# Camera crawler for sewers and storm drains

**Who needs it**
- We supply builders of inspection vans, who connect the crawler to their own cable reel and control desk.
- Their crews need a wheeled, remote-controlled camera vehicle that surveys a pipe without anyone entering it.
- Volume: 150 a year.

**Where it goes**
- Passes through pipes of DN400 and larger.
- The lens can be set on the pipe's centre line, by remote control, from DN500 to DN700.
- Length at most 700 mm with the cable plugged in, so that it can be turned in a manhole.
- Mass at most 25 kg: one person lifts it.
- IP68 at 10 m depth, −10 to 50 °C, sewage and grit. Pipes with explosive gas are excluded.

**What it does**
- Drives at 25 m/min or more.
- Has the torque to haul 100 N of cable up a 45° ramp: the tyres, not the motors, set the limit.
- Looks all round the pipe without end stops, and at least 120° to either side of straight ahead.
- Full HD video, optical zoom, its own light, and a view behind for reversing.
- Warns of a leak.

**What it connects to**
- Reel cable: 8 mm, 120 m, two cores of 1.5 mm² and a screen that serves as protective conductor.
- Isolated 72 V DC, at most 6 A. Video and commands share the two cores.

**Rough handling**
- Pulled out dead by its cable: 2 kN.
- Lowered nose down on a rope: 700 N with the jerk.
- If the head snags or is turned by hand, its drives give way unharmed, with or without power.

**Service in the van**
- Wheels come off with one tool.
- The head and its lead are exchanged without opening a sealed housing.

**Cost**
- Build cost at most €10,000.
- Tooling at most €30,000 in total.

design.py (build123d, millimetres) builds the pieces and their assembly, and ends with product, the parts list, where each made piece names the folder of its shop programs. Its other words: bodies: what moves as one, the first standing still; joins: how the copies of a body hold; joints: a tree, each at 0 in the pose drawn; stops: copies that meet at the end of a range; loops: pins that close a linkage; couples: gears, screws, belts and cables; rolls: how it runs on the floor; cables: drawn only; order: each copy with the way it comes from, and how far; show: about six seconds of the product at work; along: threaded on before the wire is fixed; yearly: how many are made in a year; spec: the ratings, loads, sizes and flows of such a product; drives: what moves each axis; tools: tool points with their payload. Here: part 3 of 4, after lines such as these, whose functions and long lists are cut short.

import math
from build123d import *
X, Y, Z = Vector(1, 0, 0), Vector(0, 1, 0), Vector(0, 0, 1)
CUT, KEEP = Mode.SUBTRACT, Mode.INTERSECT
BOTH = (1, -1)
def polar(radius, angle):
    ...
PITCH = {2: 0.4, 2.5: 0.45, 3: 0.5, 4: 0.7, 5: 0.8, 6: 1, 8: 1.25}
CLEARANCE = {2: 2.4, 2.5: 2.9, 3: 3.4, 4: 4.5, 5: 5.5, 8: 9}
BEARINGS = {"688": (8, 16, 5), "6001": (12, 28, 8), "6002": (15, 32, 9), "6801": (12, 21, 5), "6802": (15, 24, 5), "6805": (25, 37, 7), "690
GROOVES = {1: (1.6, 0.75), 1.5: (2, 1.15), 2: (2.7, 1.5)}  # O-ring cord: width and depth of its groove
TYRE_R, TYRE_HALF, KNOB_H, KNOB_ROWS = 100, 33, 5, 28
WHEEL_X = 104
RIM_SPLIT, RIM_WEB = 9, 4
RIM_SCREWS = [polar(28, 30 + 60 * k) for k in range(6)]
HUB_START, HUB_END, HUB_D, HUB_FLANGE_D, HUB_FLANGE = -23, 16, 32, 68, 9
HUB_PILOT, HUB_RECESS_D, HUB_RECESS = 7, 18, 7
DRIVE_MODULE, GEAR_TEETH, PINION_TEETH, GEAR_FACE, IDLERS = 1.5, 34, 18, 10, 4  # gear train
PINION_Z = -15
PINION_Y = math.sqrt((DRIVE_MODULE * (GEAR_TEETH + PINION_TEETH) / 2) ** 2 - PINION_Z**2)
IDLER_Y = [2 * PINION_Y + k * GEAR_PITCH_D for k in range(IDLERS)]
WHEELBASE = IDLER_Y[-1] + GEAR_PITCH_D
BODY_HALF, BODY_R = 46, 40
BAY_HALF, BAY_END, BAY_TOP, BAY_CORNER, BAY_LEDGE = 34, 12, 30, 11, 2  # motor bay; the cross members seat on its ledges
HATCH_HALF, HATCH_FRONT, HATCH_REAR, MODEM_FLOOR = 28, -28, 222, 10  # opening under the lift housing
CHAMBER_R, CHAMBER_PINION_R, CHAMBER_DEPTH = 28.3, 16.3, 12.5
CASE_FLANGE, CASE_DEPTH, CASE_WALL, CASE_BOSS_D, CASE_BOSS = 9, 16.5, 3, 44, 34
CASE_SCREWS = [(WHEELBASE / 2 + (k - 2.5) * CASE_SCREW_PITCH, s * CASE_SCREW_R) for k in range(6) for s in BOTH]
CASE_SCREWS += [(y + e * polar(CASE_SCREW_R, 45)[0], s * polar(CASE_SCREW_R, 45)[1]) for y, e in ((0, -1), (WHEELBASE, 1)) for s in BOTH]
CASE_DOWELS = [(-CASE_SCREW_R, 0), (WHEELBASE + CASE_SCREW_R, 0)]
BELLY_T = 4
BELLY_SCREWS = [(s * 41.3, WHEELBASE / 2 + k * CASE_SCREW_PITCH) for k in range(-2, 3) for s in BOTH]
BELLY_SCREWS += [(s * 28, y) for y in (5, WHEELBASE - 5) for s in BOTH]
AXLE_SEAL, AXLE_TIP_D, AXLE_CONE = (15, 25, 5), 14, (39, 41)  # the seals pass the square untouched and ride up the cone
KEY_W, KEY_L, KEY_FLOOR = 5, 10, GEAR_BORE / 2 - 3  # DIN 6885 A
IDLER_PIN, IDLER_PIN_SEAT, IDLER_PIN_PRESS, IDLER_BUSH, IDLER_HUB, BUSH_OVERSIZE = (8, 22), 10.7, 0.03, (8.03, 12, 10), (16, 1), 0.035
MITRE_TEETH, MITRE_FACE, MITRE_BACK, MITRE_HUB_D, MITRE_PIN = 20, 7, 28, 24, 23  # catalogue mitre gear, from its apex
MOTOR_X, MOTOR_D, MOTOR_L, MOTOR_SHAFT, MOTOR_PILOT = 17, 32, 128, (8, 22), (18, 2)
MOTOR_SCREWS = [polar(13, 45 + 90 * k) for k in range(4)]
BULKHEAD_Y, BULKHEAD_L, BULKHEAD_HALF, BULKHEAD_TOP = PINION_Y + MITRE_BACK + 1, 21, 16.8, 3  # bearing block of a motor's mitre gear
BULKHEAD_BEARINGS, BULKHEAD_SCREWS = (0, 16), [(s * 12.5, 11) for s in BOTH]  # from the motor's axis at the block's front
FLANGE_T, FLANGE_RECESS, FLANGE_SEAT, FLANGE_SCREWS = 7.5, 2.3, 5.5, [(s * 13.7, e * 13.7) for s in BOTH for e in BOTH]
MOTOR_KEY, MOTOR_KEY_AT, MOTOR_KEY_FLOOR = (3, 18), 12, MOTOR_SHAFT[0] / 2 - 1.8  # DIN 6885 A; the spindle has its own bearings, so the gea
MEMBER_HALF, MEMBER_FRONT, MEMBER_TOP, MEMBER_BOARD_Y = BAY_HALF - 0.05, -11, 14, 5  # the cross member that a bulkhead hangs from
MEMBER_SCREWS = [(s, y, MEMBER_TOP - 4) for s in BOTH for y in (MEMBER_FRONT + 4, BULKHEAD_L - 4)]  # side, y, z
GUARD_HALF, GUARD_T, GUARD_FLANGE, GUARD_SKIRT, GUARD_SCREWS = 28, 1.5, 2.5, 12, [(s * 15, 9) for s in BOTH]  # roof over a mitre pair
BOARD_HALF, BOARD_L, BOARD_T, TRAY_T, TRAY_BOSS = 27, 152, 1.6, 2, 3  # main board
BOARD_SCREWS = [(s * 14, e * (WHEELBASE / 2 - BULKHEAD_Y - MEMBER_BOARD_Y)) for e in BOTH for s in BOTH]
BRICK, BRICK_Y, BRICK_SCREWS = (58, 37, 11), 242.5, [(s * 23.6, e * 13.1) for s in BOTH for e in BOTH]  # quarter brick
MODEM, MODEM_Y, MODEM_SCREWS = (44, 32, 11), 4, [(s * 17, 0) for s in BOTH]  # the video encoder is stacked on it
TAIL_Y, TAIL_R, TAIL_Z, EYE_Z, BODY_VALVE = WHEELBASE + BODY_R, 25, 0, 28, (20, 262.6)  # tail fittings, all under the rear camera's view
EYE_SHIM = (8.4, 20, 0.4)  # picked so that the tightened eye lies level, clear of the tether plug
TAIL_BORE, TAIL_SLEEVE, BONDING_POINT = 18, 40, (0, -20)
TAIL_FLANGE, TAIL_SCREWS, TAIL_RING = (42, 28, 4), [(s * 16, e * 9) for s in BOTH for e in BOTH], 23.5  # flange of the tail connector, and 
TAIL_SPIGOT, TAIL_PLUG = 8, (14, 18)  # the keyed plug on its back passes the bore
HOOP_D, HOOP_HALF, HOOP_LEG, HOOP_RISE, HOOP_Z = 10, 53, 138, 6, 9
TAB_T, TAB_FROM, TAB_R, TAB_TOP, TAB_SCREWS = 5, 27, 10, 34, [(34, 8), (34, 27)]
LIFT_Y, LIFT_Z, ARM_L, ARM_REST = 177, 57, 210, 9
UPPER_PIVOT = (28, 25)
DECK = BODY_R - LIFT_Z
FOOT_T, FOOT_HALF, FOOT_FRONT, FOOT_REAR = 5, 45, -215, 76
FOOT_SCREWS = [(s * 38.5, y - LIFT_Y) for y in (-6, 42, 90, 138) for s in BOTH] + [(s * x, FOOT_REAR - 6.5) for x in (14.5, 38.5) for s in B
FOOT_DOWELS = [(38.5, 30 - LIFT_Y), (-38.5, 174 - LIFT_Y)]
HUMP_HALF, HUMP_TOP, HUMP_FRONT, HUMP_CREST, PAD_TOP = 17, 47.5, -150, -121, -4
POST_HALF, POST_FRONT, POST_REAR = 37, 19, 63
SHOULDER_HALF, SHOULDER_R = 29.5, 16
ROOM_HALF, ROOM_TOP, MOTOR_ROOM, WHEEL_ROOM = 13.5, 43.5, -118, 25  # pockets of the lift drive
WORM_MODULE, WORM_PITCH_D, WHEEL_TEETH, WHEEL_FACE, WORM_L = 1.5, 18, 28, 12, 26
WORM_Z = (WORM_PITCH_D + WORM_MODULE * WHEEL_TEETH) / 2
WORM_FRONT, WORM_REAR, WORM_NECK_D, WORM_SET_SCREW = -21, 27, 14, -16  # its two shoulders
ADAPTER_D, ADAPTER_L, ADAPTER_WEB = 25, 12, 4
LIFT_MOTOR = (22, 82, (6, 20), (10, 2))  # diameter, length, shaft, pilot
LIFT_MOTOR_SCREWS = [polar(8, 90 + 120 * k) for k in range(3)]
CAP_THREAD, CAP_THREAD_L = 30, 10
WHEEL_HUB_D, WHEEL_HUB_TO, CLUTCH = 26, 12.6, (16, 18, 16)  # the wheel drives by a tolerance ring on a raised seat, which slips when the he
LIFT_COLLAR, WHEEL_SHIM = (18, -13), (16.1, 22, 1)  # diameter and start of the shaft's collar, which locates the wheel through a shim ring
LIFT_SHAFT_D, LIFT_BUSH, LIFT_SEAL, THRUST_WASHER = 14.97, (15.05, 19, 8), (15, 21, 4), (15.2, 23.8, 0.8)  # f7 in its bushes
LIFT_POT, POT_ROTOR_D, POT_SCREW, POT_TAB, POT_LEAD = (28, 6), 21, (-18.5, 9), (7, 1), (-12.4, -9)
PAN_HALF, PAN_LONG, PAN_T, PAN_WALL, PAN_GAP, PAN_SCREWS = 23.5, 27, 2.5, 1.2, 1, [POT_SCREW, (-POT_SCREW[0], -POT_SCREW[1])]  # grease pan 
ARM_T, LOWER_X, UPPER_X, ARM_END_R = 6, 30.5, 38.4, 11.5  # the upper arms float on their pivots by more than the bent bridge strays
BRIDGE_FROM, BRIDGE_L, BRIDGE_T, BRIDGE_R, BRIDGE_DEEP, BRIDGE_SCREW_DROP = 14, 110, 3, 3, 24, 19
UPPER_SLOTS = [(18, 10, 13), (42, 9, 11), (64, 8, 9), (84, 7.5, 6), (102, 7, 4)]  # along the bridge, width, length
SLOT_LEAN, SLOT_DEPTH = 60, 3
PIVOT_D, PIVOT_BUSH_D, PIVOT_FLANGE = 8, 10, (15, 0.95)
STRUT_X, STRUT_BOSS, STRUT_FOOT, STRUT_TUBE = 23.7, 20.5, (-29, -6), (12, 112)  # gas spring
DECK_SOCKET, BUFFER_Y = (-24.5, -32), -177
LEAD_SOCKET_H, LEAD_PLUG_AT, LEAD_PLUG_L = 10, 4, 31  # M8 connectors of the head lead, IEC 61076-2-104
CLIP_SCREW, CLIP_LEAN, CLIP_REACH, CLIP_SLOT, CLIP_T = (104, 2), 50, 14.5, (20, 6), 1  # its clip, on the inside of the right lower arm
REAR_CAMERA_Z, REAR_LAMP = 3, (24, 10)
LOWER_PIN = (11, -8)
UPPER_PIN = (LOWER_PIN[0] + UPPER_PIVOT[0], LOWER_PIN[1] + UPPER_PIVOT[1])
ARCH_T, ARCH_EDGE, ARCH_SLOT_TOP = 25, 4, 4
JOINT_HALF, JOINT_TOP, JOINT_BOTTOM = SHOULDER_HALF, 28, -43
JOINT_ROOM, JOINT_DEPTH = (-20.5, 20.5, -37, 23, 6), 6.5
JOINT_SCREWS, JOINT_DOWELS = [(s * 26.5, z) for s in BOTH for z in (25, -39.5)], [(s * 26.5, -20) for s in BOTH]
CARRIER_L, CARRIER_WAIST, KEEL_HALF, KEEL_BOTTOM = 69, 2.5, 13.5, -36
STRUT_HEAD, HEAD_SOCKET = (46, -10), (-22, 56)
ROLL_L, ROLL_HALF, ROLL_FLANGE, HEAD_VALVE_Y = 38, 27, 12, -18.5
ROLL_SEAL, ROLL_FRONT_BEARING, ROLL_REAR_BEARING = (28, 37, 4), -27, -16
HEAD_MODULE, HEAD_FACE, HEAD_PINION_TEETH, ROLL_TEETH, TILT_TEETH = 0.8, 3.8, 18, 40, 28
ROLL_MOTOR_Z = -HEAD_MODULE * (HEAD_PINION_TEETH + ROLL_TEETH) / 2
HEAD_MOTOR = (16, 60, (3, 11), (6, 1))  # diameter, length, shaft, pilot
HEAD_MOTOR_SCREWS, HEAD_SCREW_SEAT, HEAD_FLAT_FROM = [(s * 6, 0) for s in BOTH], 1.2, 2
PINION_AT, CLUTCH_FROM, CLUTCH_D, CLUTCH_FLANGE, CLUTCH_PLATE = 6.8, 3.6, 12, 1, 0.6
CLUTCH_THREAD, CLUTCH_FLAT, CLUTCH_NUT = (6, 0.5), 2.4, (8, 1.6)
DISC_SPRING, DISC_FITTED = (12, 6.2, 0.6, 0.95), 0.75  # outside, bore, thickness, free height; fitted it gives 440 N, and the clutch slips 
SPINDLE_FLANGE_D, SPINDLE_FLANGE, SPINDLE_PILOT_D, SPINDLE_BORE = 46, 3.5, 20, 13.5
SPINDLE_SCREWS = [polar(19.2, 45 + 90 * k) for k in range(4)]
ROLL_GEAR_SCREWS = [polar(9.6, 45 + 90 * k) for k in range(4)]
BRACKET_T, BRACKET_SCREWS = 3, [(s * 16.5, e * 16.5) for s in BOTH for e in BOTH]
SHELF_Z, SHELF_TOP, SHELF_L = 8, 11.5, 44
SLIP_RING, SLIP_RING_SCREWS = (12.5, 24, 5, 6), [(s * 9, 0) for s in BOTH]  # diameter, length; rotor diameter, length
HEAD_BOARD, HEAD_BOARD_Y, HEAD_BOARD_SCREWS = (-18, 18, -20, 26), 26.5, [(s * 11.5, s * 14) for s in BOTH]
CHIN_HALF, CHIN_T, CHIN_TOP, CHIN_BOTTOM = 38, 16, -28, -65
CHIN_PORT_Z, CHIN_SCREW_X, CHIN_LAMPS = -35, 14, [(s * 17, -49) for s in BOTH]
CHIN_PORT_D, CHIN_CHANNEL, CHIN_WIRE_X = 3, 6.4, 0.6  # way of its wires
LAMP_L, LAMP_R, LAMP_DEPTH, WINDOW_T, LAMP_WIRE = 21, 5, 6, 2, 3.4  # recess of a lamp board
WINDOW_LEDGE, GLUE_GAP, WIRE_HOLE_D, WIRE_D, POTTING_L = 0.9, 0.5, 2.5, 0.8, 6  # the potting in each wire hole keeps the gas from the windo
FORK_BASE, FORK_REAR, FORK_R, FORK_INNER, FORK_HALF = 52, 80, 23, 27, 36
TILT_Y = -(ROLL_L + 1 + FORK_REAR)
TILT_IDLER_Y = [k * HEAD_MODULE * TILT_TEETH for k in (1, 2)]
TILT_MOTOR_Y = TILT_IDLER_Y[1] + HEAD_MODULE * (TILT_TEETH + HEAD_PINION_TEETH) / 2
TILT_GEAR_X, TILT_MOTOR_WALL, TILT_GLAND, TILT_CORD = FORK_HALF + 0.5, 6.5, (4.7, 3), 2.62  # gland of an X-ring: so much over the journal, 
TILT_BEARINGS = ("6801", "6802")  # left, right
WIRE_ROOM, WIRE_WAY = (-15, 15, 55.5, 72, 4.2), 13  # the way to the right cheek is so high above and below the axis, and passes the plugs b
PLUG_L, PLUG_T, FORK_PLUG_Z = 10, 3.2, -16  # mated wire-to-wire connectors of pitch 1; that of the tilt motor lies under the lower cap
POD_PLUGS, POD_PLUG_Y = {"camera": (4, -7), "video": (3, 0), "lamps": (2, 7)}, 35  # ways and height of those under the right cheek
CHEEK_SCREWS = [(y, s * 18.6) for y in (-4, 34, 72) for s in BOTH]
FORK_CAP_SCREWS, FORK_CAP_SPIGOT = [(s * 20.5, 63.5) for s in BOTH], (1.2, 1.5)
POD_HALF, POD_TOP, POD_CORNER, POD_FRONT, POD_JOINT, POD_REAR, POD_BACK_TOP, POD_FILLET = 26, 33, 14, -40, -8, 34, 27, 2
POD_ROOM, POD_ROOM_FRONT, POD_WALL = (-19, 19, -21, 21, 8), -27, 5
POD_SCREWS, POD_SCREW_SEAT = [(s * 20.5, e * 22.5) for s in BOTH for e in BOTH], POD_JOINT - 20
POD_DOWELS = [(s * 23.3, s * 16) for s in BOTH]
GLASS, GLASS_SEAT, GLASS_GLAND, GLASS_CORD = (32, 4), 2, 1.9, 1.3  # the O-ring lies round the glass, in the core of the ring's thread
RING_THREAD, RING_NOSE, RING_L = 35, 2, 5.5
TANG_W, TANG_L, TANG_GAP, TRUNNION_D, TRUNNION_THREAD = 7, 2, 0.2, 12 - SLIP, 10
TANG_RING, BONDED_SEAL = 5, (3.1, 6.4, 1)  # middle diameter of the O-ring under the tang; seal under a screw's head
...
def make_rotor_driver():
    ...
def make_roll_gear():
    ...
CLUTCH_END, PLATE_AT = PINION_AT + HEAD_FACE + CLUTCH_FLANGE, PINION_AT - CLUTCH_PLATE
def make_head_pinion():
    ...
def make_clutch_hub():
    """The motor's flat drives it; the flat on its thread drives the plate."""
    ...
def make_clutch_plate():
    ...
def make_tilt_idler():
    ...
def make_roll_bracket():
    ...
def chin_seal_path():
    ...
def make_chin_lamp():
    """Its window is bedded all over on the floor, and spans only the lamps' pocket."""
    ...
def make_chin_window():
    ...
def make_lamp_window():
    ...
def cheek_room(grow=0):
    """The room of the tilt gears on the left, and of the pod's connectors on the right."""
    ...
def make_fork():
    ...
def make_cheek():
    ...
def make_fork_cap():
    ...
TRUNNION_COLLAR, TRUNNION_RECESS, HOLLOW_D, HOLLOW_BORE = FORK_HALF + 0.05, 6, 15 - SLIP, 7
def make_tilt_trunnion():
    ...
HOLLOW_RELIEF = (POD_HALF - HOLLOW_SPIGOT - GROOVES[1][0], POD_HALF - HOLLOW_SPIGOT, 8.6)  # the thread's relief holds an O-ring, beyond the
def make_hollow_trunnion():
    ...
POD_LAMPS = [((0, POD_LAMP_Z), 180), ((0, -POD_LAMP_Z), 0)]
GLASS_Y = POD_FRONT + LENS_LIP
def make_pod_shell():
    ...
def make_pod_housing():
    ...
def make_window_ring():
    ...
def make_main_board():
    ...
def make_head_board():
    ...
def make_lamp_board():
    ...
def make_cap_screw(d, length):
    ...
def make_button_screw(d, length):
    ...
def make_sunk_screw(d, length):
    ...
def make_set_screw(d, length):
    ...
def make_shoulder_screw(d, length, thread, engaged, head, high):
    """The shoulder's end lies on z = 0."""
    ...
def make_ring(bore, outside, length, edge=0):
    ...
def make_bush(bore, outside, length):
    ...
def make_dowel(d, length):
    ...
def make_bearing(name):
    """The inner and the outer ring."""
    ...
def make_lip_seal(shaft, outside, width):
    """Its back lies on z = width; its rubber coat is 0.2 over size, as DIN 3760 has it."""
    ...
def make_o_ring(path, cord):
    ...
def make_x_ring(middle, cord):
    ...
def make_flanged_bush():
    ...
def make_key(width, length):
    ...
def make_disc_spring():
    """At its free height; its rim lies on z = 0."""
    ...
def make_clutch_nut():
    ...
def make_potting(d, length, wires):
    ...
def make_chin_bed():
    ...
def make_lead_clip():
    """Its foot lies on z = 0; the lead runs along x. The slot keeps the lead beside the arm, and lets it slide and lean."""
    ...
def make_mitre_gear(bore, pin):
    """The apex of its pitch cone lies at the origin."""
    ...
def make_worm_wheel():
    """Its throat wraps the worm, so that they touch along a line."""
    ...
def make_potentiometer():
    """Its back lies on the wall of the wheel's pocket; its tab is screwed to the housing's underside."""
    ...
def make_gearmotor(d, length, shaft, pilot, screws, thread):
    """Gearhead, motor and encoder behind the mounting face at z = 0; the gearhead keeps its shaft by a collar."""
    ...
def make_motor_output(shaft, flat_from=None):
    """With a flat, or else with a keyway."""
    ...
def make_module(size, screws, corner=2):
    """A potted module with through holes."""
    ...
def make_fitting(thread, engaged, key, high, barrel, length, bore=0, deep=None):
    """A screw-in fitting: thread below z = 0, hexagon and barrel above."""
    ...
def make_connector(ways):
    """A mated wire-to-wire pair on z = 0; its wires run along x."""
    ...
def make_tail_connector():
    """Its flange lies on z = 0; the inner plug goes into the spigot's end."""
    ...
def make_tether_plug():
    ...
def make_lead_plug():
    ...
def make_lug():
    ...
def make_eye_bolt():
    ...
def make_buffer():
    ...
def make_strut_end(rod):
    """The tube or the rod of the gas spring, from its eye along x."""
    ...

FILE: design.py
def make_slip_ring():
    d, length, rotor, _ = SLIP_RING
    with BuildPart() as part:
        slab(disc((0, 0), d), Z, -length, 0)
        slab(stadium((0, 0), 10, 7), Z, 0, 2)
        slab(disc((0, 0), rotor + 0.1), Z, -length, 5 - length, CUT)
        for place in SLIP_RING_SCREWS:
            slab(disc(place, CLEARANCE[2.5]), Z, 0, 2, CUT)
    return part.part


def make_zoom_camera():
    back = POD_REAR - POD_WALL
    with BuildPart() as part:
        slab(centred(32, 36, 5), Y, -20, back)
        slab(disc((0, 0), 23), Y, -31.5, -20)
        slab(disc((0, 0), 19), Y, -31.5, -30, CUT)
        for place in ZOOM_SCREWS:
            slab(disc(place, 2.5), Y, back - 5, back, CUT)
    return part.part


# ================================================================ places
CHASSIS = Pos(0, 0, TYRE_R)
SIDES = [CHASSIS, CHASSIS * Pos(0, WHEELBASE, 0) * Rot(0, 0, 180)]
LIFT = CHASSIS * Pos(0, LIFT_Y, LIFT_Z)
ARM_WAY = Vector(0, -polar(1, ARM_REST)[0], polar(1, ARM_REST)[1])
LOWER_ARM = LIFT * Plane(origin=(0, 0, 0), x_dir=ARM_WAY, z_dir=-X).location
UPPER_ARM = Pos(0, *UPPER_PIVOT) * LOWER_ARM
BRIDGE = UPPER_ARM * BRIDGE_ON_ARM * Rot(-90, 0, 0)
CARRIER = LIFT * Pos(ARM_WAY * ARM_L) * Pos(0, -LOWER_PIN[0], -LOWER_PIN[1])
TILT = CARRIER * Pos(0, TILT_Y, 0)


def spot(place, *point):
    return (place * Pos(*point)).position


def on_side(y, z, turn=0):
    return [side * at((BODY_HALF, y, z), X, turn) for side in SIDES]


def in_turn(*lists):
    """The left side's places of all lists, then the right side's."""
    return [places[side] for side in (0, 1) for places in lists]


PINION_RISE = math.degrees(math.atan2(-PINION_Z, PINION_Y))
TRAIN_TURNS = [meshed(0, PINION_TEETH, PINION_RISE, GEAR_TEETH)]
for _ in IDLER_Y:
    TRAIN_TURNS.append(meshed(TRAIN_TURNS[-1], GEAR_TEETH, 0, GEAR_TEETH))
AXLES = in_turn(on_side(0, 0, meshed(0, PINION_TEETH, 180 - PINION_RISE, GEAR_TEETH)), on_side(WHEELBASE, 0, TRAIN_TURNS[-1]))
WHEELS = [axle * Pos(0, 0, WHEEL_X - BODY_HALF) for axle in AXLES]
IDLER_PLACES = in_turn(*(on_side(y, 0, turn) for y, turn in zip(IDLER_Y, TRAIN_TURNS)))
CROSS_SHAFTS = on_side(PINION_Y, PINION_Z)
APEX = (MOTOR_X, PINION_Y, PINION_Z)
MEMBERS = [side * Pos(0, BULKHEAD_Y, 0) for side in SIDES]
BULKHEADS = [place * Pos(MOTOR_X, 0, PINION_Z) for place in MEMBERS]
MOTORS = [place * at((0, BULKHEAD_L + FLANGE_T, 0), -Y) for place in BULKHEADS]
MOTOR_OUTPUTS = [place * Rot(0, 0, -180 / MITRE_TEETH) for place in MOTORS]
MOTOR_MITRES = [side * at(APEX, Y, 180 / MITRE_TEETH) for side in SIDES]
CROSS_MITRES = [side * at(APEX, -X) for side in SIDES]
CROSS_PIN_PLACE = Pos(0, MITRE_HUB_D / 2, MITRE_PIN) * Rot(90, 0, 0)
MAIN_BOARD = CHASSIS * Pos(0, WHEELBASE / 2, MEMBER_TOP + TRAY_T + TRAY_BOSS)
CONVERTER = CHASSIS * at((0, BRICK_Y, BAY_TOP), -Z)
MODEM_PLACE = CHASSIS * Pos(0, MODEM_Y, MODEM_FLOOR)
ENCODER_PLACE = MODEM_PLACE * Pos(0, 0, MODEM[2])
TAIL = CHASSIS * at((0, TAIL_Y, TAIL_Z), Y)
TABS = [CHASSIS * Pos(0, -BODY_R - TAB_T / 2, 0) * Rot(0, 0, turn) * Rot(90, 0, 0) for turn in (0, 180)]
LIFT_SHAFT = LIFT * at((0, 0, 0), X, -ARM_REST)
WORM_AXIS = LIFT * at((0, 0, WORM_Z), Y)
WORM = WORM_AXIS * Rot(0, 0, 90 - ARM_REST * WHEEL_TEETH)
STRUT_ENDS = [spot(LIFT, STRUT_X, *STRUT_FOOT), spot(CARRIER, STRUT_X, *STRUT_HEAD)]
STRUT_L, STRUT_WAY = (STRUT_ENDS[1] - STRUT_ENDS[0]).length, (STRUT_ENDS[1] - STRUT_ENDS[0]).normalized()
ROLL = CARRIER * at((0, 0, 0), Y)
ROLL_MOTOR = CARRIER * at((0, BRACKET_T, ROLL_MOTOR_Z), -Y)
TILT_MOTOR = TILT * at((FORK_HALF - TILT_MOTOR_WALL, TILT_MOTOR_Y, 0), X, 90)
TILT_TURNS = [meshed(0, TILT_TEETH, 0, TILT_TEETH)]
TILT_TURNS.append(meshed(TILT_TURNS[0], TILT_TEETH, 0, TILT_TEETH))
HEAD_OUTPUTS = [ROLL_MOTOR * Rot(0, 0, -meshed(0, ROLL_TEETH, 90, HEAD_PINION_TEETH)), TILT_MOTOR * Rot(0, 0, meshed(TILT_TURNS[1], TILT_TEETH, 0, HEAD_PINION_TEETH) - 90)]
HEAD_BOARD_PLACE = CARRIER * Pos(0, HEAD_BOARD_Y, SHELF_TOP)
CHIN = CARRIER * Pos(0, -ROLL_FLANGE, 0)
CHEEKS = [TILT * at((s * FORK_HALF, 0, 0), X * s) for s in BOTH]
FORK_CAPS = [TILT * Rot(0, turn, 0) * Pos(0, 0, FORK_R) for turn in (0, 180)]
LAMPS = [TILT * at((x, POD_FRONT, z), -Y, turn) for (x, z), turn in POD_LAMPS] + [CARRIER * at((x, 0, z), -Y, turn) for (x, z), turn in ARCH_LAMPS]
LAMPS += [LIFT * at((x, POST_REAR, z), Y, turn) for (x, z), turn in REAR_LAMPS] + [CHIN * at((x, -CHIN_T, z), -Y) for x, z in CHIN_LAMPS]
POTTINGS = [TILT * at((x, POD_FRONT + LAMP_DEPTH, z - math.copysign(LAMP_WIRE, z)), Y) for (x, z), _ in POD_LAMPS] + [CARRIER * at(mouth + way, way) for mouth, way in map(arch_wire, BOTH)]
POTTINGS += [LIFT * at((x - math.copysign(LAMP_WIRE, x), POST_REAR - LAMP_DEPTH, z), -Y) for (x, z), _ in REAR_LAMPS]
LEAD_CLIP = LOWER_ARM * at((*CLIP_SCREW, LOWER_X), -Z, CLIP_LEAN)
FACING = Rot(90, 0, 0)  # turns a sketch in x, y into one in x, z


def seal_pair(place, face, size):
    """Two lip seals back to back with grease between, flush with a face: the first holds the gas, the second the water."""
    return [place * Pos(0, 0, face - 2 * size[2]), place * at((0, 0, face), -Z)]


def sunk(cord):
    """How deep the middle of an O-ring lies in its groove."""
    return GROOVES[cord][1] - cord / 2


if __name__ == "__main__":
    rings = {name: make_bearing(name) for name in BEARINGS}
    m2x6, m2_5x6, m3x16, m5x10 = make_cap_screw(2, 6), make_cap_screw(2.5, 6), make_cap_screw(3, 16), make_button_screw(5, 10)
    case, bulkhead, axle, axle_gear, idler, cross_shaft = make_gear_case(), make_motor_bulkhead(), make_axle(), make_axle_gear(), make_idler_gear(), make_pinion_shaft()
    hub, outer_rim, inner_rim, tyre, core, tab = make_hub(), make_outer_rim(), make_inner_rim(), make_tyre(), make_tyre_core(), make_hoop_tab()

    lower_arm, pinion, tilt_idler, cheek, fork_cap = make_lower_arm(), make_head_pinion(), make_tilt_idler(), make_cheek(), make_fork_cap()
    member, lamp_board, lamp_window = make_cross_member(), make_lamp_board(), make_lamp_window()
    drive_motor = make_gearmotor(MOTOR_D, MOTOR_L, MOTOR_SHAFT, MOTOR_PILOT, MOTOR_SCREWS, 3)
    drive_output, motor_flange, mitre_spindle = make_motor_output(MOTOR_SHAFT), make_motor_flange(), make_mitre_spindle()
    head_motor, head_output = make_gearmotor(*HEAD_MOTOR, HEAD_MOTOR_SCREWS, 2), make_motor_output(HEAD_MOTOR[2], HEAD_FLAT_FROM)
    mitre, guard, motor_key = make_mitre_gear(12, 4), make_mitre_guard(), make_key(*MOTOR_KEY)
    clutch_hub, clutch_plate, disc_spring, clutch_nut = make_clutch_hub(), make_clutch_plate(), make_disc_spring(), make_clutch_nut()
    pin4, idler_pin, idler_bush = make_ring(2.4, 4, MITRE_HUB_D), make_dowel(*IDLER_PIN), make_bush(*IDLER_BUSH)
    dowel4x12, dowel4x10, dowel3x8, dowel2x6 = make_dowel(4, 12), make_dowel(4, 10), make_dowel(3, 8), make_dowel(2, 6)
    key, pivot_bush, lift_bush, thrust_washer = make_key(KEY_W, KEY_L), make_flanged_bush(), make_bush(*LIFT_BUSH), make_ring(*THRUST_WASHER)
    axle_seal, lift_seal, roll_seal = make_lip_seal(*AXLE_SEAL), make_lip_seal(*LIFT_SEAL), make_lip_seal(*ROLL_SEAL)
    case_ring, cheek_ring, cap_ring = make_o_ring(chamber_outline(2.4), 2), make_o_ring(cheek_room(1.7), 1), make_o_ring(rounded(*WIRE_ROOM, 1.7), 1)
    m4x16, m5x16, m8x25, m5x12, m3x30, m3x12 = make_cap_screw(4, 16), make_cap_screw(5, 16), make_cap_screw(8, 25), make_cap_screw(5, 12), make_cap_screw(3, 30), make_cap_screw(3, 12)
    m3x6, m3x8, m4x12, m2_5x5 = make_cap_screw(3, 6), make_cap_screw(3, 8), make_cap_screw(4, 12), make_cap_screw(2.5, 5)
    m5x45, m2x8, m2_5x8, m2_5x10, m2_5x25 = make_cap_screw(5, 45), make_cap_screw(2, 8), make_cap_screw(2.5, 8), make_cap_screw(2.5, 10), make_cap_screw(2.5, 25)
    sunk3x10, sunk3x8, sunk4x10, sunk4x20 = make_sunk_screw(3, 10), make_sunk_screw(3, 8), make_sunk_screw(4, 10), make_sunk_screw(4, 20)
    button3x6, button3x8, button4x8 = make_button_screw(3, 6), make_button_screw(3, 8), make_button_screw(4, 8)
    washer4, washer8, end_washer, bonded_seal = make_ring(4.3, 9, 0.8), make_ring(8.4, 16, 1.6), make_ring(5.3, 15, 1.2), make_ring(*BONDED_SEAL)
    lower_pin, upper_pin, strut_stud = make_shoulder_screw(PIVOT_D, 16, 6, 11, 13, 5.5), make_shoulder_screw(PIVOT_D, 8, 6, 8, 13, 2.5), make_shoulder_screw(5, 6.4, 4, 6, 8, 2.5)
    lead_socket, lead_plug, valve = make_fitting(8, 5, 10, 2.5, 8, LEAD_SOCKET_H, bore=5.5, deep=6), make_lead_plug(), make_fitting(6, 4, 10, 6, 9.5, 12)
    module, potting = make_module(MODEM, MODEM_SCREWS), make_potting(WIRE_HOLE_D, POTTING_L, [0])
    lead_ends = [LIFT * at((*DECK_SOCKET, DECK + FOOT_T), Z), CARRIER * at((*HEAD_SOCKET, CARRIER_WAIST), -Z)]
    mitre_bearings = [place * at((0, y, 0), Y) for place in BULKHEADS for y in BULKHEAD_BEARINGS]
    bearings_6902 = [place * Pos(0, 0, -BEARINGS["6902"][2]) for place in AXLES] + mitre_bearings
    lift_ends = [LIFT * at((0, 0, 0), X * s) for s in BOTH]
    arm_ends = [LIFT * at((s * (LOWER_X + ARM_T), 0, 0), X * s) for s in BOTH] + [WORM * Pos(0, 0, CAP_Y)]
    lower_pins = [CARRIER * at((0, *LOWER_PIN), X * s) for s in BOTH]
    upper_pins = [place * at((0, *pin), X * s) for place, pin in ((LIFT, UPPER_PIVOT), (CARRIER, UPPER_PIN)) for s in BOTH]
    trunnions = [TILT * at((0, 0, 0), X * s) for s in BOTH]
    tilt_bearings = [place * Pos(0, 0, FORK_HALF - BEARINGS[name][2]) for place, name in zip(trunnions, TILT_BEARINGS)]
    tilt_seals = [place * Pos(0, 0, -TILT_GLAND[1] / 2) for place in tilt_bearings]
    bearings_6801 = [tilt_bearings[0], WORM_AXIS * Pos(0, 0, WORM_FRONT - BEARINGS["6801"][2])]
    pod_plugs = {name: TILT * at((-FORK_HALF, POD_PLUG_Y, z), -X) * make_connector(ways) for name, (ways, z) in POD_PLUGS.items()}
    roll_bearings = [ROLL * Pos(0, 0, y) for y in (ROLL_FRONT_BEARING, ROLL_REAR_BEARING)]
    head_motors = [ROLL_MOTOR, TILT_MOTOR]

    assembly = Compound(children=[
        CHASSIS * make_body(),  # Body-1
        *[side * Pos(BODY_HALF, 0, 0) * case for side in SIDES],  # Gear case
        *[place * Pos(0, 0, sunk(2)) * case_ring for place in on_side(0, 0)],  # Gear case O-ring
        *[side * at((BODY_HALF + CASE_FLANGE, *p), X) * m4x16 for side in SIDES for p in CASE_SCREWS],  # Gear case screw
        *[side * at((BODY_HALF - 6, *p), X) * dowel4x12 for side in SIDES for p in CASE_DOWELS],  # Gear case dowel
        CHASSIS * Pos(0, 0, -BODY_R) * make_bottom_cover(),  # Bottom cover-1
        CHASSIS * Pos(0, 0, -BODY_R - sunk(2)) * make_o_ring(bay_outline(2.4), 2),  # Bottom cover O-ring-1
        *[CHASSIS * at((*p, -BODY_R - BELLY_T), -Z) * sunk3x10 for p in BELLY_SCREWS],  # Bottom cover screw
        *[place * member for place in MEMBERS],  # Cross member
        *[place * at((s * BODY_HALF, y, z), X * s) * sunk4x20 for place in MEMBERS for s, y, z in MEMBER_SCREWS],  # Cross member screw
        *[place * guard for place in MEMBERS],  # Mitre guard
        *[place * at((x, MEMBER_FRONT - GUARD_FLANGE, z), -Y) * m3x8 for place in MEMBERS for x, z in GUARD_SCREWS],  # Mitre guard screw
        *[place * bulkhead for place in BULKHEADS],  # Motor bulkhead
        *[place * at((*p, -BULKHEAD_HALF), -Z) * m5x45 for place in BULKHEADS for p in BULKHEAD_SCREWS],  # Bulkhead screw
        *[place * motor_flange for place in MOTORS],  # Motor flange
        *[place * at((*p, 0), -Z) * m3x12 for place in MOTORS for p in FLANGE_SCREWS],  # Motor flange screw
        *[place * drive_motor for place in MOTORS],  # Drive gearmotor
        *[place * drive_output for place in MOTOR_OUTPUTS],  # Drive gearmotor output
        *[place * Pos(*p, FLANGE_T - FLANGE_SEAT) * m3x6 for place in MOTORS for p in MOTOR_SCREWS],  # Drive motor screw
        *[place * Pos(MOTOR_KEY_FLOOR, 0, MOTOR_KEY_AT) * motor_key for place in MOTOR_OUTPUTS],  # Motor key
        *[place * mitre_spindle for place in MOTOR_MITRES],  # Mitre spindle
        *[place * mitre for place in MOTOR_MITRES],  # Motor mitre gear
        *[place * mitre for place in CROSS_MITRES],  # Shaft mitre gear
        *[place * CROSS_PIN_PLACE * pin4 for place in CROSS_MITRES + MOTOR_MITRES],  # Spring pin
        *[place * cross_shaft for place in CROSS_SHAFTS],  # Pinion shaft
        *[place * Pos(0, 0, -BEARINGS["6901"][2]) * rings["6901"][0] for place in CROSS_SHAFTS],  # Bearing 6901 inner
        *[place * Pos(0, 0, -BEARINGS["6901"][2]) * rings["6901"][1] for place in CROSS_SHAFTS],  # Bearing 6901 outer
        *[place * Pos(0, 0, CROSS_FAR - BEARINGS["688"][2]) * rings["688"][0] for place in CROSS_SHAFTS],  # Bearing 688 inner
        *[place * Pos(0, 0, CROSS_FAR - BEARINGS["688"][2]) * rings["688"][1] for place in CROSS_SHAFTS],  # Bearing 688 outer
        *[place * at((0, 0, CROSS_END), -Z) * washer4 for place in CROSS_SHAFTS],  # Pinion shaft washer
        *[place * at((0, 0, CROSS_END - 0.8), -Z) * button4x8 for place in CROSS_SHAFTS],  # Pinion shaft screw
        *[place * Pos(0, 0, -IDLER_PIN_SEAT) * idler_pin for place in IDLER_PLACES],  # Idler pin
        *[place * Pos(0, 0, 1.2) * idler_bush for place in IDLER_PLACES],  # Idler bush
        *[place * Pos(0, 0, 1.2) * idler for place in IDLER_PLACES],  # Idler gear
        *[place * axle for place in AXLES],  # Axle
        *[place * Pos(KEY_FLOOR, 0, KEY_L / 2 + 0.3) * key for place in AXLES],  # Axle key
        *[place * axle_gear for place in AXLES],  # Axle gear
        *[place * rings["6902"][0] for place in bearings_6902],  # Bearing 6902 inner
        *[place * rings["6902"][1] for place in bearings_6902],  # Bearing 6902 outer
        *[place * Pos(0, 0, CHAMBER_DEPTH) * rings["6002"][0] for place in AXLES],  # Bearing 6002 inner
        *[place * Pos(0, 0, CHAMBER_DEPTH) * rings["6002"][1] for place in AXLES],  # Bearing 6002 outer
        *[place * axle_seal for shaft in AXLES for place in seal_pair(shaft, CASE_BOSS, AXLE_SEAL)],  # Axle seal
        *[place * hub for place in WHEELS],  # Hub
        *[place * Pos(0, 0, RIM_SPLIT) * outer_rim for place in WHEELS],  # Outer rim
        *[place * at((0, 0, RIM_SPLIT), -Z) * inner_rim for place in WHEELS],  # Inner rim
        *[place * tyre for place in WHEELS],  # Tyre
        *[place * core for place in WHEELS],  # Tyre core
        *[place * Pos(*p, RIM_SPLIT + RIM_WEB) * m5x16 for place in WHEELS for p in RIM_SCREWS],  # Rim screw
        *[place * Pos(0, 0, HUB_END - HUB_RECESS) * washer8 for place in WHEELS],  # Wheel washer
        *[place * Pos(0, 0, HUB_END - HUB_RECESS + 1.6) * m8x25 for place in WHEELS],  # Wheel screw
        MAIN_BOARD * Pos(0, 0, -TRAY_T - TRAY_BOSS) * make_board_carrier(),  # Board carrier-1
        MAIN_BOARD * make_main_board(),  # Main board-1
        *[MAIN_BOARD * Pos(*p, BOARD_T) * m3x12 for p in BOARD_SCREWS],  # Main board screw
        CONVERTER * make_module(BRICK, BRICK_SCREWS),  # Power converter-1
        *[CONVERTER * Pos(*p, BRICK[2]) * m3x16 for p in BRICK_SCREWS],  # Module screw
        MODEM_PLACE * module,  # Line modem-1
        ENCODER_PLACE * module,  # Video encoder-1
        *[ENCODER_PLACE * Pos(*p, MODEM[2]) * m3x30 for p in MODEM_SCREWS],  # Encoder screw
        CHASSIS * Pos(*BONDING_POINT, MODEM_FLOOR) * make_lug(),  # Bonding lug-1
        CHASSIS * Pos(*BONDING_POINT, MODEM_FLOOR + 0.8) * make_cap_screw(4, 8),  # Bonding screw-1
        TAIL * Pos(0, 0, -BODY_R - BAY_END - 2) * make_ring(TAIL_BORE - 1, TAIL_BORE - 0.03, TAIL_SLEEVE),  # Tail cable sleeve-1
        TAIL * make_tail_connector(),  # Tail connector-1
        TAIL * Pos(0, 0, sunk(1.5)) * make_o_ring(disc((0, 0), TAIL_RING), 1.5),  # Tail connector O-ring-1
        *[TAIL * Pos(*p, TAIL_FLANGE[2]) * m4x12 for p in TAIL_SCREWS],  # Tail connector screw
        TAIL * Pos(0, 0, -2 - TAIL_PLUG[1]) * make_ring(0, *TAIL_PLUG, 0.5),  # Tail inner plug-1
        TAIL * Pos(0, 0, 7) * make_tether_plug(),  # Tether plug-1
        CHASSIS * at((0, TAIL_Y, EYE_Z), Y) * make_ring(*EYE_SHIM),  # Tail eye shim-1
        CHASSIS * at((0, TAIL_Y + EYE_SHIM[2], EYE_Z), Y, 90) * make_eye_bolt(),  # Tail eye-1
        *[place * valve for place in (CHASSIS * Pos(*BODY_VALVE, BODY_R), CARRIER * at((ROLL_HALF, HEAD_VALVE_Y, 0), X))],  # Fill valve
        CHASSIS * Pos(0, -BODY_R - 3, HOOP_Z) * Rot(-HOOP_RISE, 0, 0) * Pos(0, 2, 0) * make_hoop(),  # Hoop-1
        *[place * tab for place in TABS],  # Hoop tab
        *[CHASSIS * at((s * x, -BODY_R - TAB_T, z), -Y) * m5x12 for s in BOTH for x, z in TAB_SCREWS],  # Hoop screw
        LIFT * make_lift_housing(),  # Lift housing-1
        CHASSIS * Pos(0, 0, BODY_R - sunk(2)) * make_o_ring(hatch_outline(3.5), 2),  # Lift housing O-ring-1
        *[LIFT * Pos(*p, DECK + FOOT_T) * sunk4x10 for p in FOOT_SCREWS],  # Lift housing screw
        *[LIFT * Pos(*p, DECK - 6) * dowel4x10 for p in FOOT_DOWELS],  # Lift housing dowel
        WORM_AXIS * Pos(0, 0, ADAPTER_Y) * make_gearmotor(*LIFT_MOTOR, LIFT_MOTOR_SCREWS, 2),  # Lift gearmotor-1
        WORM * Pos(0, 0, ADAPTER_Y) * make_motor_output(LIFT_MOTOR[2], flat_from=6),  # Lift gearmotor output-1
        WORM_AXIS * Pos(0, 0, ADAPTER_Y) * make_lift_motor_adapter(),  # Lift motor adapter-1
        *[WORM_AXIS * Pos(*p, ADAPTER_Y + ADAPTER_WEB) * m2x8 for p in LIFT_MOTOR_SCREWS],  # Lift motor screw
        LIFT * at((0, ADAPTER_Y + 3, WORM_Z - ADAPTER_D / 2 - 8 + 0.015), -Z) * make_set_screw(4, 8),  # Adapter set screw-1
        WORM * make_worm(),  # Worm-1
        WORM * at((WORM_NECK_D / 2 - 0.5, 0, WORM_SET_SCREW), X) * make_set_screw(4, 4),  # Worm set screw-1
        WORM_AXIS * Pos(0, 0, WORM_REAR) * rings["6001"][0],  # Bearing 6001 inner-1
        WORM_AXIS * Pos(0, 0, WORM_REAR) * rings["6001"][1],  # Bearing 6001 outer-1
        WORM_AXIS * Pos(0, 0, CAP_Y) * make_bearing_cap(),  # Bearing cap-1
        WORM_AXIS * Pos(0, 0, CAP_Y + (CAP_GROOVE[0] + CAP_GROOVE[1]) / 2) * make_o_ring(disc((0, 0), CAP_GROOVE[2] + 2), 2),  # Bearing cap O-ring-1
        LIFT_SHAFT * make_worm_wheel(),  # Worm wheel-1
        LIFT_SHAFT * Pos(0, 0, -WHEEL_FACE / 2) * make_ring(CLUTCH[0] - 0.04, CLUTCH[1] + 0.04, CLUTCH[2]),  # Lift clutch ring-1
        LIFT_SHAFT * Pos(0, 0, RING_SEAT[1]) * make_ring(*WHEEL_SHIM),  # Worm wheel shim-1
        LIFT_SHAFT * make_lift_shaft(),  # Lift shaft-1
        *[place * Pos(0, 0, ROOM_HALF) * lift_bush for place in lift_ends],  # Lift shaft bush
        *[place * lift_seal for end in lift_ends for place in seal_pair(end, SHOULDER_HALF, LIFT_SEAL)],  # Lift shaft seal
        *[place * Pos(0, 0, SHOULDER_HALF + 0.1) * thrust_washer for place in lift_ends],  # Lift thrust washer
        LIFT_SHAFT * Pos(0, 0, WHEEL_HUB_TO) * thrust_washer,  # Worm wheel washer-1
        LIFT * make_potentiometer(),  # Lift potentiometer-1
        LIFT * make_grease_pan(),  # Grease pan-1
        *[LIFT * at((*p, DECK - PAN_T), -Z) * button3x8 for p in PAN_SCREWS],  # Grease pan screw
        LIFT_SHAFT * Pos(0, 0, 0.2 - ROOM_HALF) * make_ring(LIFT_COLLAR[0] - 0.08, POT_ROTOR_D, LIFT_POT[1] - 0.1),  # Lift potentiometer rotor-1
        LIFT * at((0, BUFFER_Y, PAD_TOP), -Z) * make_buffer(),  # Lift buffer-1
        LIFT * at((0, POST_REAR, REAR_CAMERA_Z), Y) * make_fitting(14, 12, 17, 3, 16, 6, bore=10, deep=1),  # Rear camera-1
        *[place * lead_socket for place in lead_ends],  # Head lead socket
        *[place * Pos(0, 0, LEAD_PLUG_AT) * lead_plug for place in lead_ends],  # Head lead plug
        *[LOWER_ARM * Pos(0, 0, z) * lower_arm for z in (-LOWER_X - ARM_T, LOWER_X)],  # Lower arm
        LEAD_CLIP * make_lead_clip(),  # Head lead clip-1
        LEAD_CLIP * Pos(0, 0, CLIP_T) * button3x6,  # Head lead clip screw-1
        *[place * end_washer for place in arm_ends],  # End washer
        *[place * Pos(0, 0, 1.2) * m5x10 for place in arm_ends],  # End screw with thread lock
        UPPER_ARM * Pos(0, 0, -UPPER_X) * make_left_upper_arm(),  # Left upper arm-1
        UPPER_ARM * Pos(0, 0, UPPER_X) * make_right_upper_arm(),  # Right upper arm-1
        BRIDGE * make_bridge(),  # Bridge-1
        *[BRIDGE * at((along, s * (UPPER_X + ARM_T - SLOT_DEPTH), -BRIDGE_SCREW_DROP), Y * s) * button3x6 for s in BOTH for along, _, _ in UPPER_SLOTS],  # Bridge screw
        *[place * Pos(0, 0, LOWER_X) * pivot_bush for place in lower_pins],  # Pivot bush
        *[place * Pos(0, 0, UPPER_X) * pivot_bush for place in upper_pins],  # Pivot bush
        *[place * Pos(0, 0, JOINT_HALF) * lower_pin for place in lower_pins],  # Lower pivot screw
        *[place * Pos(0, 0, POST_HALF) * upper_pin for place in upper_pins],  # Upper pivot screw
        Plane(origin=STRUT_ENDS[0], x_dir=STRUT_WAY, z_dir=X).location * make_strut_end(False),  # Gas spring tube-1
        Plane(origin=STRUT_ENDS[1], x_dir=-STRUT_WAY, z_dir=X).location * make_strut_end(True),  # Gas spring rod-1
        *[at(end + X * (STRUT_BOSS - STRUT_X), X) * strut_stud for end in STRUT_ENDS],  # Gas spring stud
        CARRIER * make_carrier(),  # Carrier-1
        CARRIER * make_roll_housing(),  # Roll housing-1
        CARRIER * Pos(0, -sunk(1.5), 0) * FACING * make_o_ring(rounded(*JOINT_ROOM, 2), 1.5),  # Roll housing O-ring-1
        *[CARRIER * at((x, ARCH_T, z), Y) * m3x30 for x, z in JOINT_SCREWS],  # Roll housing screw
        *[CARRIER * at((x, -4.5, z), Y) * dowel3x8 for x, z in JOINT_DOWELS],  # Roll housing dowel
        *[place * rings["6805"][0] for place in roll_bearings],  # Bearing 6805 inner
        *[place * rings["6805"][1] for place in roll_bearings],  # Bearing 6805 outer
        *[place * roll_seal for place in seal_pair(CARRIER * at((0, 0, 0), -Y), 2 * ROLL_SEAL[2] - ROLL_FRONT_BEARING, ROLL_SEAL)],  # Roll seal
        ROLL * make_roll_spindle(),  # Roll spindle-1
        ROLL * Pos(0, 0, SPINDLE_FRONT - sunk(1.5)) * make_o_ring(disc((0, 0), 25), 1.5),  # Spindle O-ring-1
        *[ROLL * Pos(*p, SPINDLE_FRONT + SPINDLE_FLANGE) * sunk3x8 for p in SPINDLE_SCREWS],  # Spindle screw
        ROLL * Pos(0, 0, SPINDLE_END) * make_roll_gear(),  # Roll gear-1
        *[ROLL * Pos(*p, SPINDLE_END + 1 + HEAD_FACE) * m2_5x10 for p in ROLL_GEAR_SCREWS],  # Roll gear screw
        CARRIER * make_roll_bracket(),  # Roll bracket-1
        *[CARRIER * at((x, BRACKET_T, z), Y) * m2_5x8 for x, z in BRACKET_SCREWS],  # Roll bracket screw
        *[place * head_motor for place in head_motors],  # Head gearmotor
        *[place * head_output for place in HEAD_OUTPUTS],  # Head gearmotor output
        *[place * Pos(*p, HEAD_SCREW_SEAT) * m2x6 for place in head_motors for p in HEAD_MOTOR_SCREWS],  # Head motor screw
        *[place * Pos(0, 0, PINION_AT) * pinion for place in HEAD_OUTPUTS],  # Head pinion
        *[place * clutch_hub for place in HEAD_OUTPUTS],  # Clutch hub
        *[place * Pos(0, 0, PLATE_AT) * clutch_plate for place in HEAD_OUTPUTS],  # Clutch plate
        *[place * Pos(0, 0, PLATE_AT) * disc_spring for place in HEAD_OUTPUTS],  # Clutch spring
        *[place * Pos(0, 0, PLATE_AT - DISC_FITTED - CLUTCH_NUT[1]) * clutch_nut for place in HEAD_OUTPUTS],  # Clutch nut
        ROLL * Pos(0, 0, BRACKET_T) * make_slip_ring(),  # Slip ring-1
        ROLL * Pos(0, 0, SLIP_RING_END - SLIP_RING[3]) * make_ring(0, SLIP_RING[2], SLIP_RING[3] + 4.9),  # Slip ring rotor-1
        ROLL * Pos(0, 0, SLIP_RING_END - SLIP_RING[3] + 1) * make_rotor_driver(),  # Rotor driver-1
        *[ROLL * Pos(*p, BRACKET_T + 2) * m2_5x6 for p in SLIP_RING_SCREWS],  # Slip ring screw
        HEAD_BOARD_PLACE * make_head_board(),  # Head board-1
        *[HEAD_BOARD_PLACE * Pos(*p, BOARD_T) * m2_5x5 for p in HEAD_BOARD_SCREWS],  # Head board screw
        CHIN * make_chin_lamp(),  # Chin lamp-1
        CHIN * Pos(0, WINDOW_T - CHIN_T, 0) * FACING * make_chin_window(),  # Chin window-1
        CHIN * Pos(0, WINDOW_T + GLUE_GAP - CHIN_T, 0) * FACING * make_chin_bed(),  # Chin window bed-1
        CHIN * at((0, LAMP_DEPTH - CHIN_T, CHIN_PORT_Z + 0.5), Y) * make_potting(CHIN_PORT_D, CHIN_T - LAMP_DEPTH, [s * CHIN_WIRE_X for s in BOTH]),  # Chin potting-1
        CHIN * Pos(0, -sunk(1), 0) * FACING * make_o_ring(chin_seal_path(), 1),  # Chin lamp O-ring-1
        *[CARRIER * at((s * CHIN_SCREW_X, -5, CHIN_PORT_Z + 1.5), Y) * m3x12 for s in BOTH],  # Chin lamp screw
        *[place * Pos(0, 0, -LAMP_DEPTH) * lamp_board for place in LAMPS],  # Lamp board
        *[place * Pos(0, 0, -WINDOW_T) * lamp_window for place in LAMPS[:6]],  # Lamp window
        *[place * potting for place in POTTINGS],  # Lamp potting
        TILT * make_fork(),  # Fork-1
        *[place * cheek for place in CHEEKS],  # Cheek
        *[place * Pos(0, 0, sunk(1)) * cheek_ring for place in CHEEKS],  # Cheek O-ring

        *[place * Pos(*p, 2.3) * m2x6 for place in CHEEKS for p in CHEEK_SCREWS],  # Cheek screw
        *[place * fork_cap for place in FORK_CAPS],  # Fork cap
        *[place * Pos(0, 0, sunk(1)) * cap_ring for place in FORK_CAPS],  # Fork cap O-ring
        *[place * Pos(*p, 2) * m2x6 for place in FORK_CAPS for p in FORK_CAP_SCREWS],  # Fork cap screw
        TILT * at((0, WIRE_ROOM[3], FORK_PLUG_Z), -Y) * make_connector(6),  # Fork connector-1
        pod_plugs["camera"],  # Camera connector-1
        pod_plugs["video"],  # Video connector-1
        pod_plugs["lamps"],  # Pod light connector-1
        *[place * rings["6801"][0] for place in bearings_6801],  # Bearing 6801 inner
        *[place * rings["6801"][1] for place in bearings_6801],  # Bearing 6801 outer
        tilt_bearings[1] * rings["6802"][0],  # Bearing 6802 inner-1
        tilt_bearings[1] * rings["6802"][1],  # Bearing 6802 outer-1
        tilt_seals[0] * make_x_ring(TRUNNION_D + TILT_GLAND[0] / 2, TILT_CORD),  # Tilt seal-1
        tilt_seals[1] * make_x_ring(HOLLOW_D + TILT_GLAND[0] / 2, TILT_CORD),  # Hollow trunnion seal-1
        *[TILT * at((FORK_HALF - 6, y, 0), X) * dowel4x12 for y in TILT_IDLER_Y],  # Tilt idler pin
        *[TILT * at((TILT_GEAR_X, y, 0), X, turn) * tilt_idler for y, turn in zip(TILT_IDLER_Y, TILT_TURNS)],  # Tilt idler
        trunnions[0] * make_tilt_trunnion(),  # Tilt trunnion-1
        trunnions[0] * Pos(-STOP_R, 0, TILT_GEAR_X) * make_dowel(*STOP_PIN),  # Tilt stop pin-1
        trunnions[0] * Pos(0, 0, POD_HALF - TANG_L + TANG_GAP - sunk(1)) * make_o_ring(disc((0, 0), TANG_RING), 1),  # Tang O-ring-1
        trunnions[0] * Pos(0, 0, FORK_HALF) * m3x16,  # Trunnion screw-1
        trunnions[1] * make_hollow_trunnion(),  # Hollow trunnion-1
        trunnions[1] * Pos(0, 0, HOLLOW_RELIEF[1] - GROOVES[1][0] / 2) * make_o_ring(disc((0, 0), HOLLOW_RELIEF[2] + 1), 1),  # Trunnion O-ring-1
        trunnions[1] * Pos(0, 0, POD_ROOM[1] - 0.2) * make_ring(HOLLOW_BORE - 0.8, HOLLOW_BORE - 0.03, 18),  # Trunnion cable sleeve-1
        CHIN * at((0, 0, CHIN_PORT_Z + 0.5), Y) * make_ring(CHIN_PORT_D - 0.6, CHIN_PORT_D - 0.03, 4),  # Chin cable sleeve-1
        TILT * make_pod_shell(),  # Pod shell-1
        TILT * make_pod_housing(),  # Pod housing-1
        TILT * Pos(0, POD_JOINT - sunk(1), 0) * FACING * make_o_ring(rounded(*POD_ROOM, 2), 1),  # Pod O-ring-1
        *[TILT * at((x, POD_SCREW_SEAT, z), -Y) * m2_5x25 for x, z in POD_SCREWS],  # Pod screw
        *[TILT * at((x, POD_JOINT + 3.5, z), -Y) * dowel2x6 for x, z in POD_DOWELS],  # Pod dowel
        TILT * at((0, GLASS_Y + GLASS_SEAT + GLASS_GLAND / 2, 0), Y) * make_o_ring(disc((0, 0), (GLASS[0] + RING_THREAD - 1) / 2), GLASS_CORD),  # Lens window O-ring-1
        TILT * at((0, GLASS_Y, 0), Y) * make_ring(0, *GLASS),  # Lens window-1
        TILT * at((0, GLASS_Y + GLASS[1], 0), Y) * make_window_ring(),  # Window ring-1
        TILT * make_zoom_camera(),  # Zoom camera-1
        *[TILT * at((x, POD_REAR - ZOOM_SEAT, z), Y) * bonded_seal for x, z in ZOOM_SCREWS],  # Zoom camera screw seal
        *[TILT * at((x, POD_REAR - ZOOM_SEAT + BONDED_SEAL[2], z), Y) * m2_5x6 for x, z in ZOOM_SCREWS],  # Zoom camera screw
    ])


# ================================================================ product
def each(piece, *numbers):
    return [f"{piece}-{n}" for n in numbers]


def run(piece, count, batch=0):
    """The copies of one batch of a piece: those of a side, a wheel or a cover."""
    return each(piece, *range(batch * count + 1, (batch + 1) * count + 1))


def made(name, material, finish, **more):
    return {name: {"folder": name.lower().replace(" ", "_"), "material": material, "finish": finish, **more}}


def bought(what, names, **more):
    return {name: {"bought": what, **more} for name in names}


def screws(what, *names):
    """Every screw goes in with medium thread lock."""
    return bought(what, names, material="stainless steel 304", finish="stainless steel")


def o_ring(name, what):
    return bought(f"O-ring {what} NBR", [name], material="rubber NBR", finish="black rubber")


def thread(male, d, start, end, pitch=None):
    return {"male": male, "d": d, "pitch": pitch or PITCH[d], "from": list(start), "to": list(end)}


def stud(d, length, pitch=None):
    return [thread(True, d, (0, 0, 0), (0, 0, -length), pitch)]


def face_threads(places, d):
    return [thread(False, d, (*p, 0), (*p, -5.5)) for p in places]


def bearing(name, n):
    return [f"Bearing {name} inner-{n}", f"Bearing {name} outer-{n}"]


def put(copies, way=None, travel=30, **more):
    return {"put": [copies] if isinstance(copies, str) else copies, **({"from": list(way), "travel": travel} if way else {}), **more}


def aside(name, steps, way=None, travel=30, **more):
    """Builds a group aside, and puts it in."""
    return [{"group": name, "steps": steps}, put("@" + name, way, travel, **more)]


def hinge(name, on, moves, point, axis, **more):
    return {"name": name, "type": "hinge", "on": on, "moves": moves, "at": list(point), "axis": list(axis), **more}


def geared(follows, drive, ratio, *between):
    return {"follows": follows, "drive": drive, "ratio": ratio, "between": list(between)}


AL, STAINLESS, GEAR_STEEL = "aluminium 6061-T6", "stainless steel 420", "case-hardening steel 16MnCr5"  # shafts are hardened and ground where seals run
SILVER, BLACK, GREY = "aluminium", "black anodised", "grey anodised"
STEEL, HARDENED = {"material": "stainless steel 304", "finish": "stainless steel"}, {"material": "bearing steel 100Cr6", "finish": "steel"}
DRIVE_MOTOR = "DC motor 32 mm, 24 V 110 W, with 79:1 high-torque planetary gearhead 12 N m, encoder and suppression"
LIFT_GEARMOTOR = "DC motor 22 mm, 24 V 14 W, with 231:1 planetary gearhead 1.8 N m, encoder and suppression"
HEAD_GEARMOTOR = "DC motor 16 mm, 12 V 3 W, with 690:1 planetary gearhead 0.5 N m (0.75 peak), encoder and suppression"
GAS_SPRING = "gas spring 4/12, stroke 85 mm, 100 N, stainless"
SLIP_RING_NAME = "capsule slip ring 12.5 mm, 18 ways 2 A, gold contacts"
POTENTIOMETER = "hollow-shaft potentiometer 10 kOhm, bore 18, with torque tab"
POD_CONNECTORS = ["Camera connector", "Video connector", "Pod light connector"]  # no two have the same number of ways
PIECES = {
    **made("Body", AL, SILVER), **made("Gear case", AL, SILVER), **made("Bottom cover", AL, BLACK), **made("Cross member", AL, SILVER), **made("Motor bulkhead", AL, SILVER),
    **made("Board carrier", "PA6", "white plastic"), **made("Axle", STAINLESS, "stainless steel"), **made("Axle gear", GEAR_STEEL, "steel"), **made("Idler gear", GEAR_STEEL, "steel"), **made("Pinion shaft", GEAR_STEEL, "steel"),
    **made("Hub", AL, GREY), **made("Outer rim", AL, SILVER, inside=BLACK), **made("Inner rim", AL, BLACK), **made("Tyre", "rubber NR", "black rubber"), **made("Tyre core", "foam", "grey plastic"),
    **made("Hoop", "stainless steel 304", "stainless steel"), **made("Hoop tab", "stainless steel 304", "stainless steel"),
    **made("Lift housing", AL, BLACK, threads=[thread(False, CAP_THREAD, (0, POST_REAR, WORM_Z), (0, POST_REAR - CAP_THREAD_L - 3, WORM_Z), 1)]),
    **made("Bearing cap", AL, BLACK, threads=[thread(True, CAP_THREAD, (0, 0, CAP_L), (0, 0, CAP_L - CAP_THREAD_L), 1)]),
    **made("Worm", "alloy steel 42CrMo4", "steel"), **made("Lift motor adapter", AL, SILVER), **made("Lift shaft", STAINLESS, "stainless steel"),
    **made("Lower arm", AL, GREY), **made("Left upper arm", AL, GREY), **made("Right upper arm", AL, GREY), **made("Bridge", "stainless steel 304", "stainless steel"),
    **made("Carrier", AL, SILVER), **made("Roll housing", AL, BLACK), **made("Roll spindle", STAINLESS, "stainless steel"), **made("Roll gear", "phosphor bronze", "bronze"),
    **made("Head pinion", "brass C360", "brass"), **made("Roll bracket", AL, SILVER), **made("Chin lamp", AL, SILVER), **made("Chin window", "acrylic", "clear"), **made("Lamp window", "acrylic", "clear"),
    **made("Fork", AL, BLACK), **made("Cheek", AL, SILVER), **made("Fork cap", AL, SILVER), **made("Tilt idler", "phosphor bronze", "bronze"), **made("Tilt trunnion", STAINLESS, "stainless steel"),
    **made("Hollow trunnion", STAINLESS, "stainless steel", threads=[thread(True, TRUNNION_THREAD, (0, 0, POD_ROOM[1] + 0.1), (0, 0, HOLLOW_RELIEF[0]), 1)]),
    **made("Pod housing", AL, BLACK, threads=[thread(False, TRUNNION_THREAD, (-HOLLOW_RELIEF[0], 0, 0), (POD_ROOM[0], 0, 0), 1)]),
    **made("Pod shell", AL, SILVER, threads=[thread(False, RING_THREAD, (0, POD_ROOM_FRONT, 0), (0, POD_ROOM_FRONT - RING_L + RING_NOSE - 0.4, 0), 1)]),
    **made("Window ring", AL, BLACK, threads=[thread(True, RING_THREAD, (0, 0, RING_NOSE), (0, 0, RING_L), 1)]),
    **made("Main board", "FR4", "green plastic"), **made("Head board", "FR4", "green plastic"), **made("Lamp board", "FR4", "white plastic"),
    **made("Motor flange", AL, SILVER), **made("Mitre spindle", "alloy steel 42CrMo4", "steel"), **made("Rotor driver", "rubber NR", "black rubber"),
    **made("Clutch hub", "stainless steel 303", "stainless steel", threads=[thread(True, CLUTCH_THREAD[0], (0, 0, CLUTCH_FROM), (0, 0, PLATE_AT), CLUTCH_THREAD[1])]),
    **made("Clutch plate", "stainless spring steel 301", "stainless steel"), **made("Grease pan", "PA12", "white plastic"), **made("Mitre guard", "PA12", "white plastic"),
    **bought("disc spring DIN 2093 12 x 6.2 x 0.6, free height 0.95", ["Clutch spring"], material="spring steel", finish="blackened steel", flexible=True),
    **bought("thin nut M6 x 0.5, 8 across flats, 1.6 high, set with thread lock", ["Clutch nut"], **STEEL, threads=[thread(False, CLUTCH_THREAD[0], (0, 0, 0), (0, 0, CLUTCH_NUT[1]), CLUTCH_THREAD[1])]),
    **bought(DRIVE_MOTOR, ["Drive gearmotor"], grams=590, finish="steel", threads=face_threads(MOTOR_SCREWS, 3)), **bought(DRIVE_MOTOR, ["Drive gearmotor output"], material="steel C45", finish="steel"),
    **bought(LIFT_GEARMOTOR, ["Lift gearmotor"], grams=170, finish="steel", threads=face_threads(LIFT_MOTOR_SCREWS, 2)), **bought(LIFT_GEARMOTOR, ["Lift gearmotor output"], material="steel C45", finish="steel"),
    **bought(HEAD_GEARMOTOR, ["Head gearmotor"], grams=58, finish="steel", threads=face_threads(HEAD_MOTOR_SCREWS, 2)), **bought(HEAD_GEARMOTOR, ["Head gearmotor output"], material="steel C45", finish="steel"),
    **bought("throated worm wheel module 1.5, 28 teeth, for a right-hand worm of 18 mm, CuSn12, bored 16 and 18", ["Worm wheel"], material="phosphor bronze", finish="bronze"),
    **bought("tolerance ring 16 x 18 x 16, slips at 25 N m", ["Lift clutch ring"], material="stainless spring steel 301", finish="stainless steel", grams=3),
    **bought("shim ring DIN 988 16 x 22 x 1", ["Worm wheel shim"], material="spring steel", finish="steel"),
    **bought("mitre gear module 1.5, 20 teeth, bore 12, case-hardened", ["Motor mitre gear", "Shaft mitre gear"], material=GEAR_STEEL, finish="blackened steel"),
    **{f"Bearing {name} {ring}": {"bought": f"BEARING {name}"} for name in BEARINGS for ring in ("inner", "outer")},
    **bought("drawn-cup needle bearing HK 0810, 8 x 12 x 10", ["Idler bush"], **HARDENED, grams=3),
    **bought("sintered bronze bush 15 x 19 x 8", ["Lift shaft bush"], material="sintered bronze", finish="bronze"),
    **bought("acetal thrust washer 15 x 24 x 0.8", ["Lift thrust washer", "Worm wheel washer"], material="acetal (POM)", finish="black plastic"),
    **bought("flanged polymer bush 8 x 10 x 7", ["Pivot bush"], material="acetal (POM)", finish="black plastic"),
    **{name: {"bought": "radial shaft seal for pressure to 5 bar, {} x {} x {} NBR".format(*size), "material": "rubber NBR", "finish": "black rubber"}
       for name, size in (("Axle seal", AXLE_SEAL), ("Lift shaft seal", LIFT_SEAL), ("Roll seal", ROLL_SEAL))},
    **{name: {"bought": f"X-ring {bore} x 2.62 NBR, double-acting", "material": "rubber NBR", "finish": "black rubber"} for name, bore in (("Tilt seal", 12), ("Hollow trunnion seal", 15))},
    **o_ring("Gear case O-ring", "235 x 2"), **o_ring("Bottom cover O-ring", "200 x 2"), **o_ring("Lift housing O-ring", "192 x 2"), **o_ring("Bearing cap O-ring", "24 x 2"), **o_ring("Tail connector O-ring", "22 x 1.5"),
    **o_ring("Roll housing O-ring", "63 x 1.5"), **o_ring("Spindle O-ring", "23.5 x 1.5"), **o_ring("Chin lamp O-ring", "25 x 1"), **o_ring("Cheek O-ring", "67 x 1"),
    **o_ring("Fork cap O-ring", "30 x 1"), **o_ring("Pod O-ring", "49 x 1"), **o_ring("Lens window O-ring", "32 x 1.3"), **o_ring("Tang O-ring", "4 x 1"), **o_ring("Trunnion O-ring", "8.5 x 1"),
    **bought("bonded seal M2.5, 3.1 x 6.4 x 1, stainless with NBR lip", ["Zoom camera screw seal"], **STEEL),
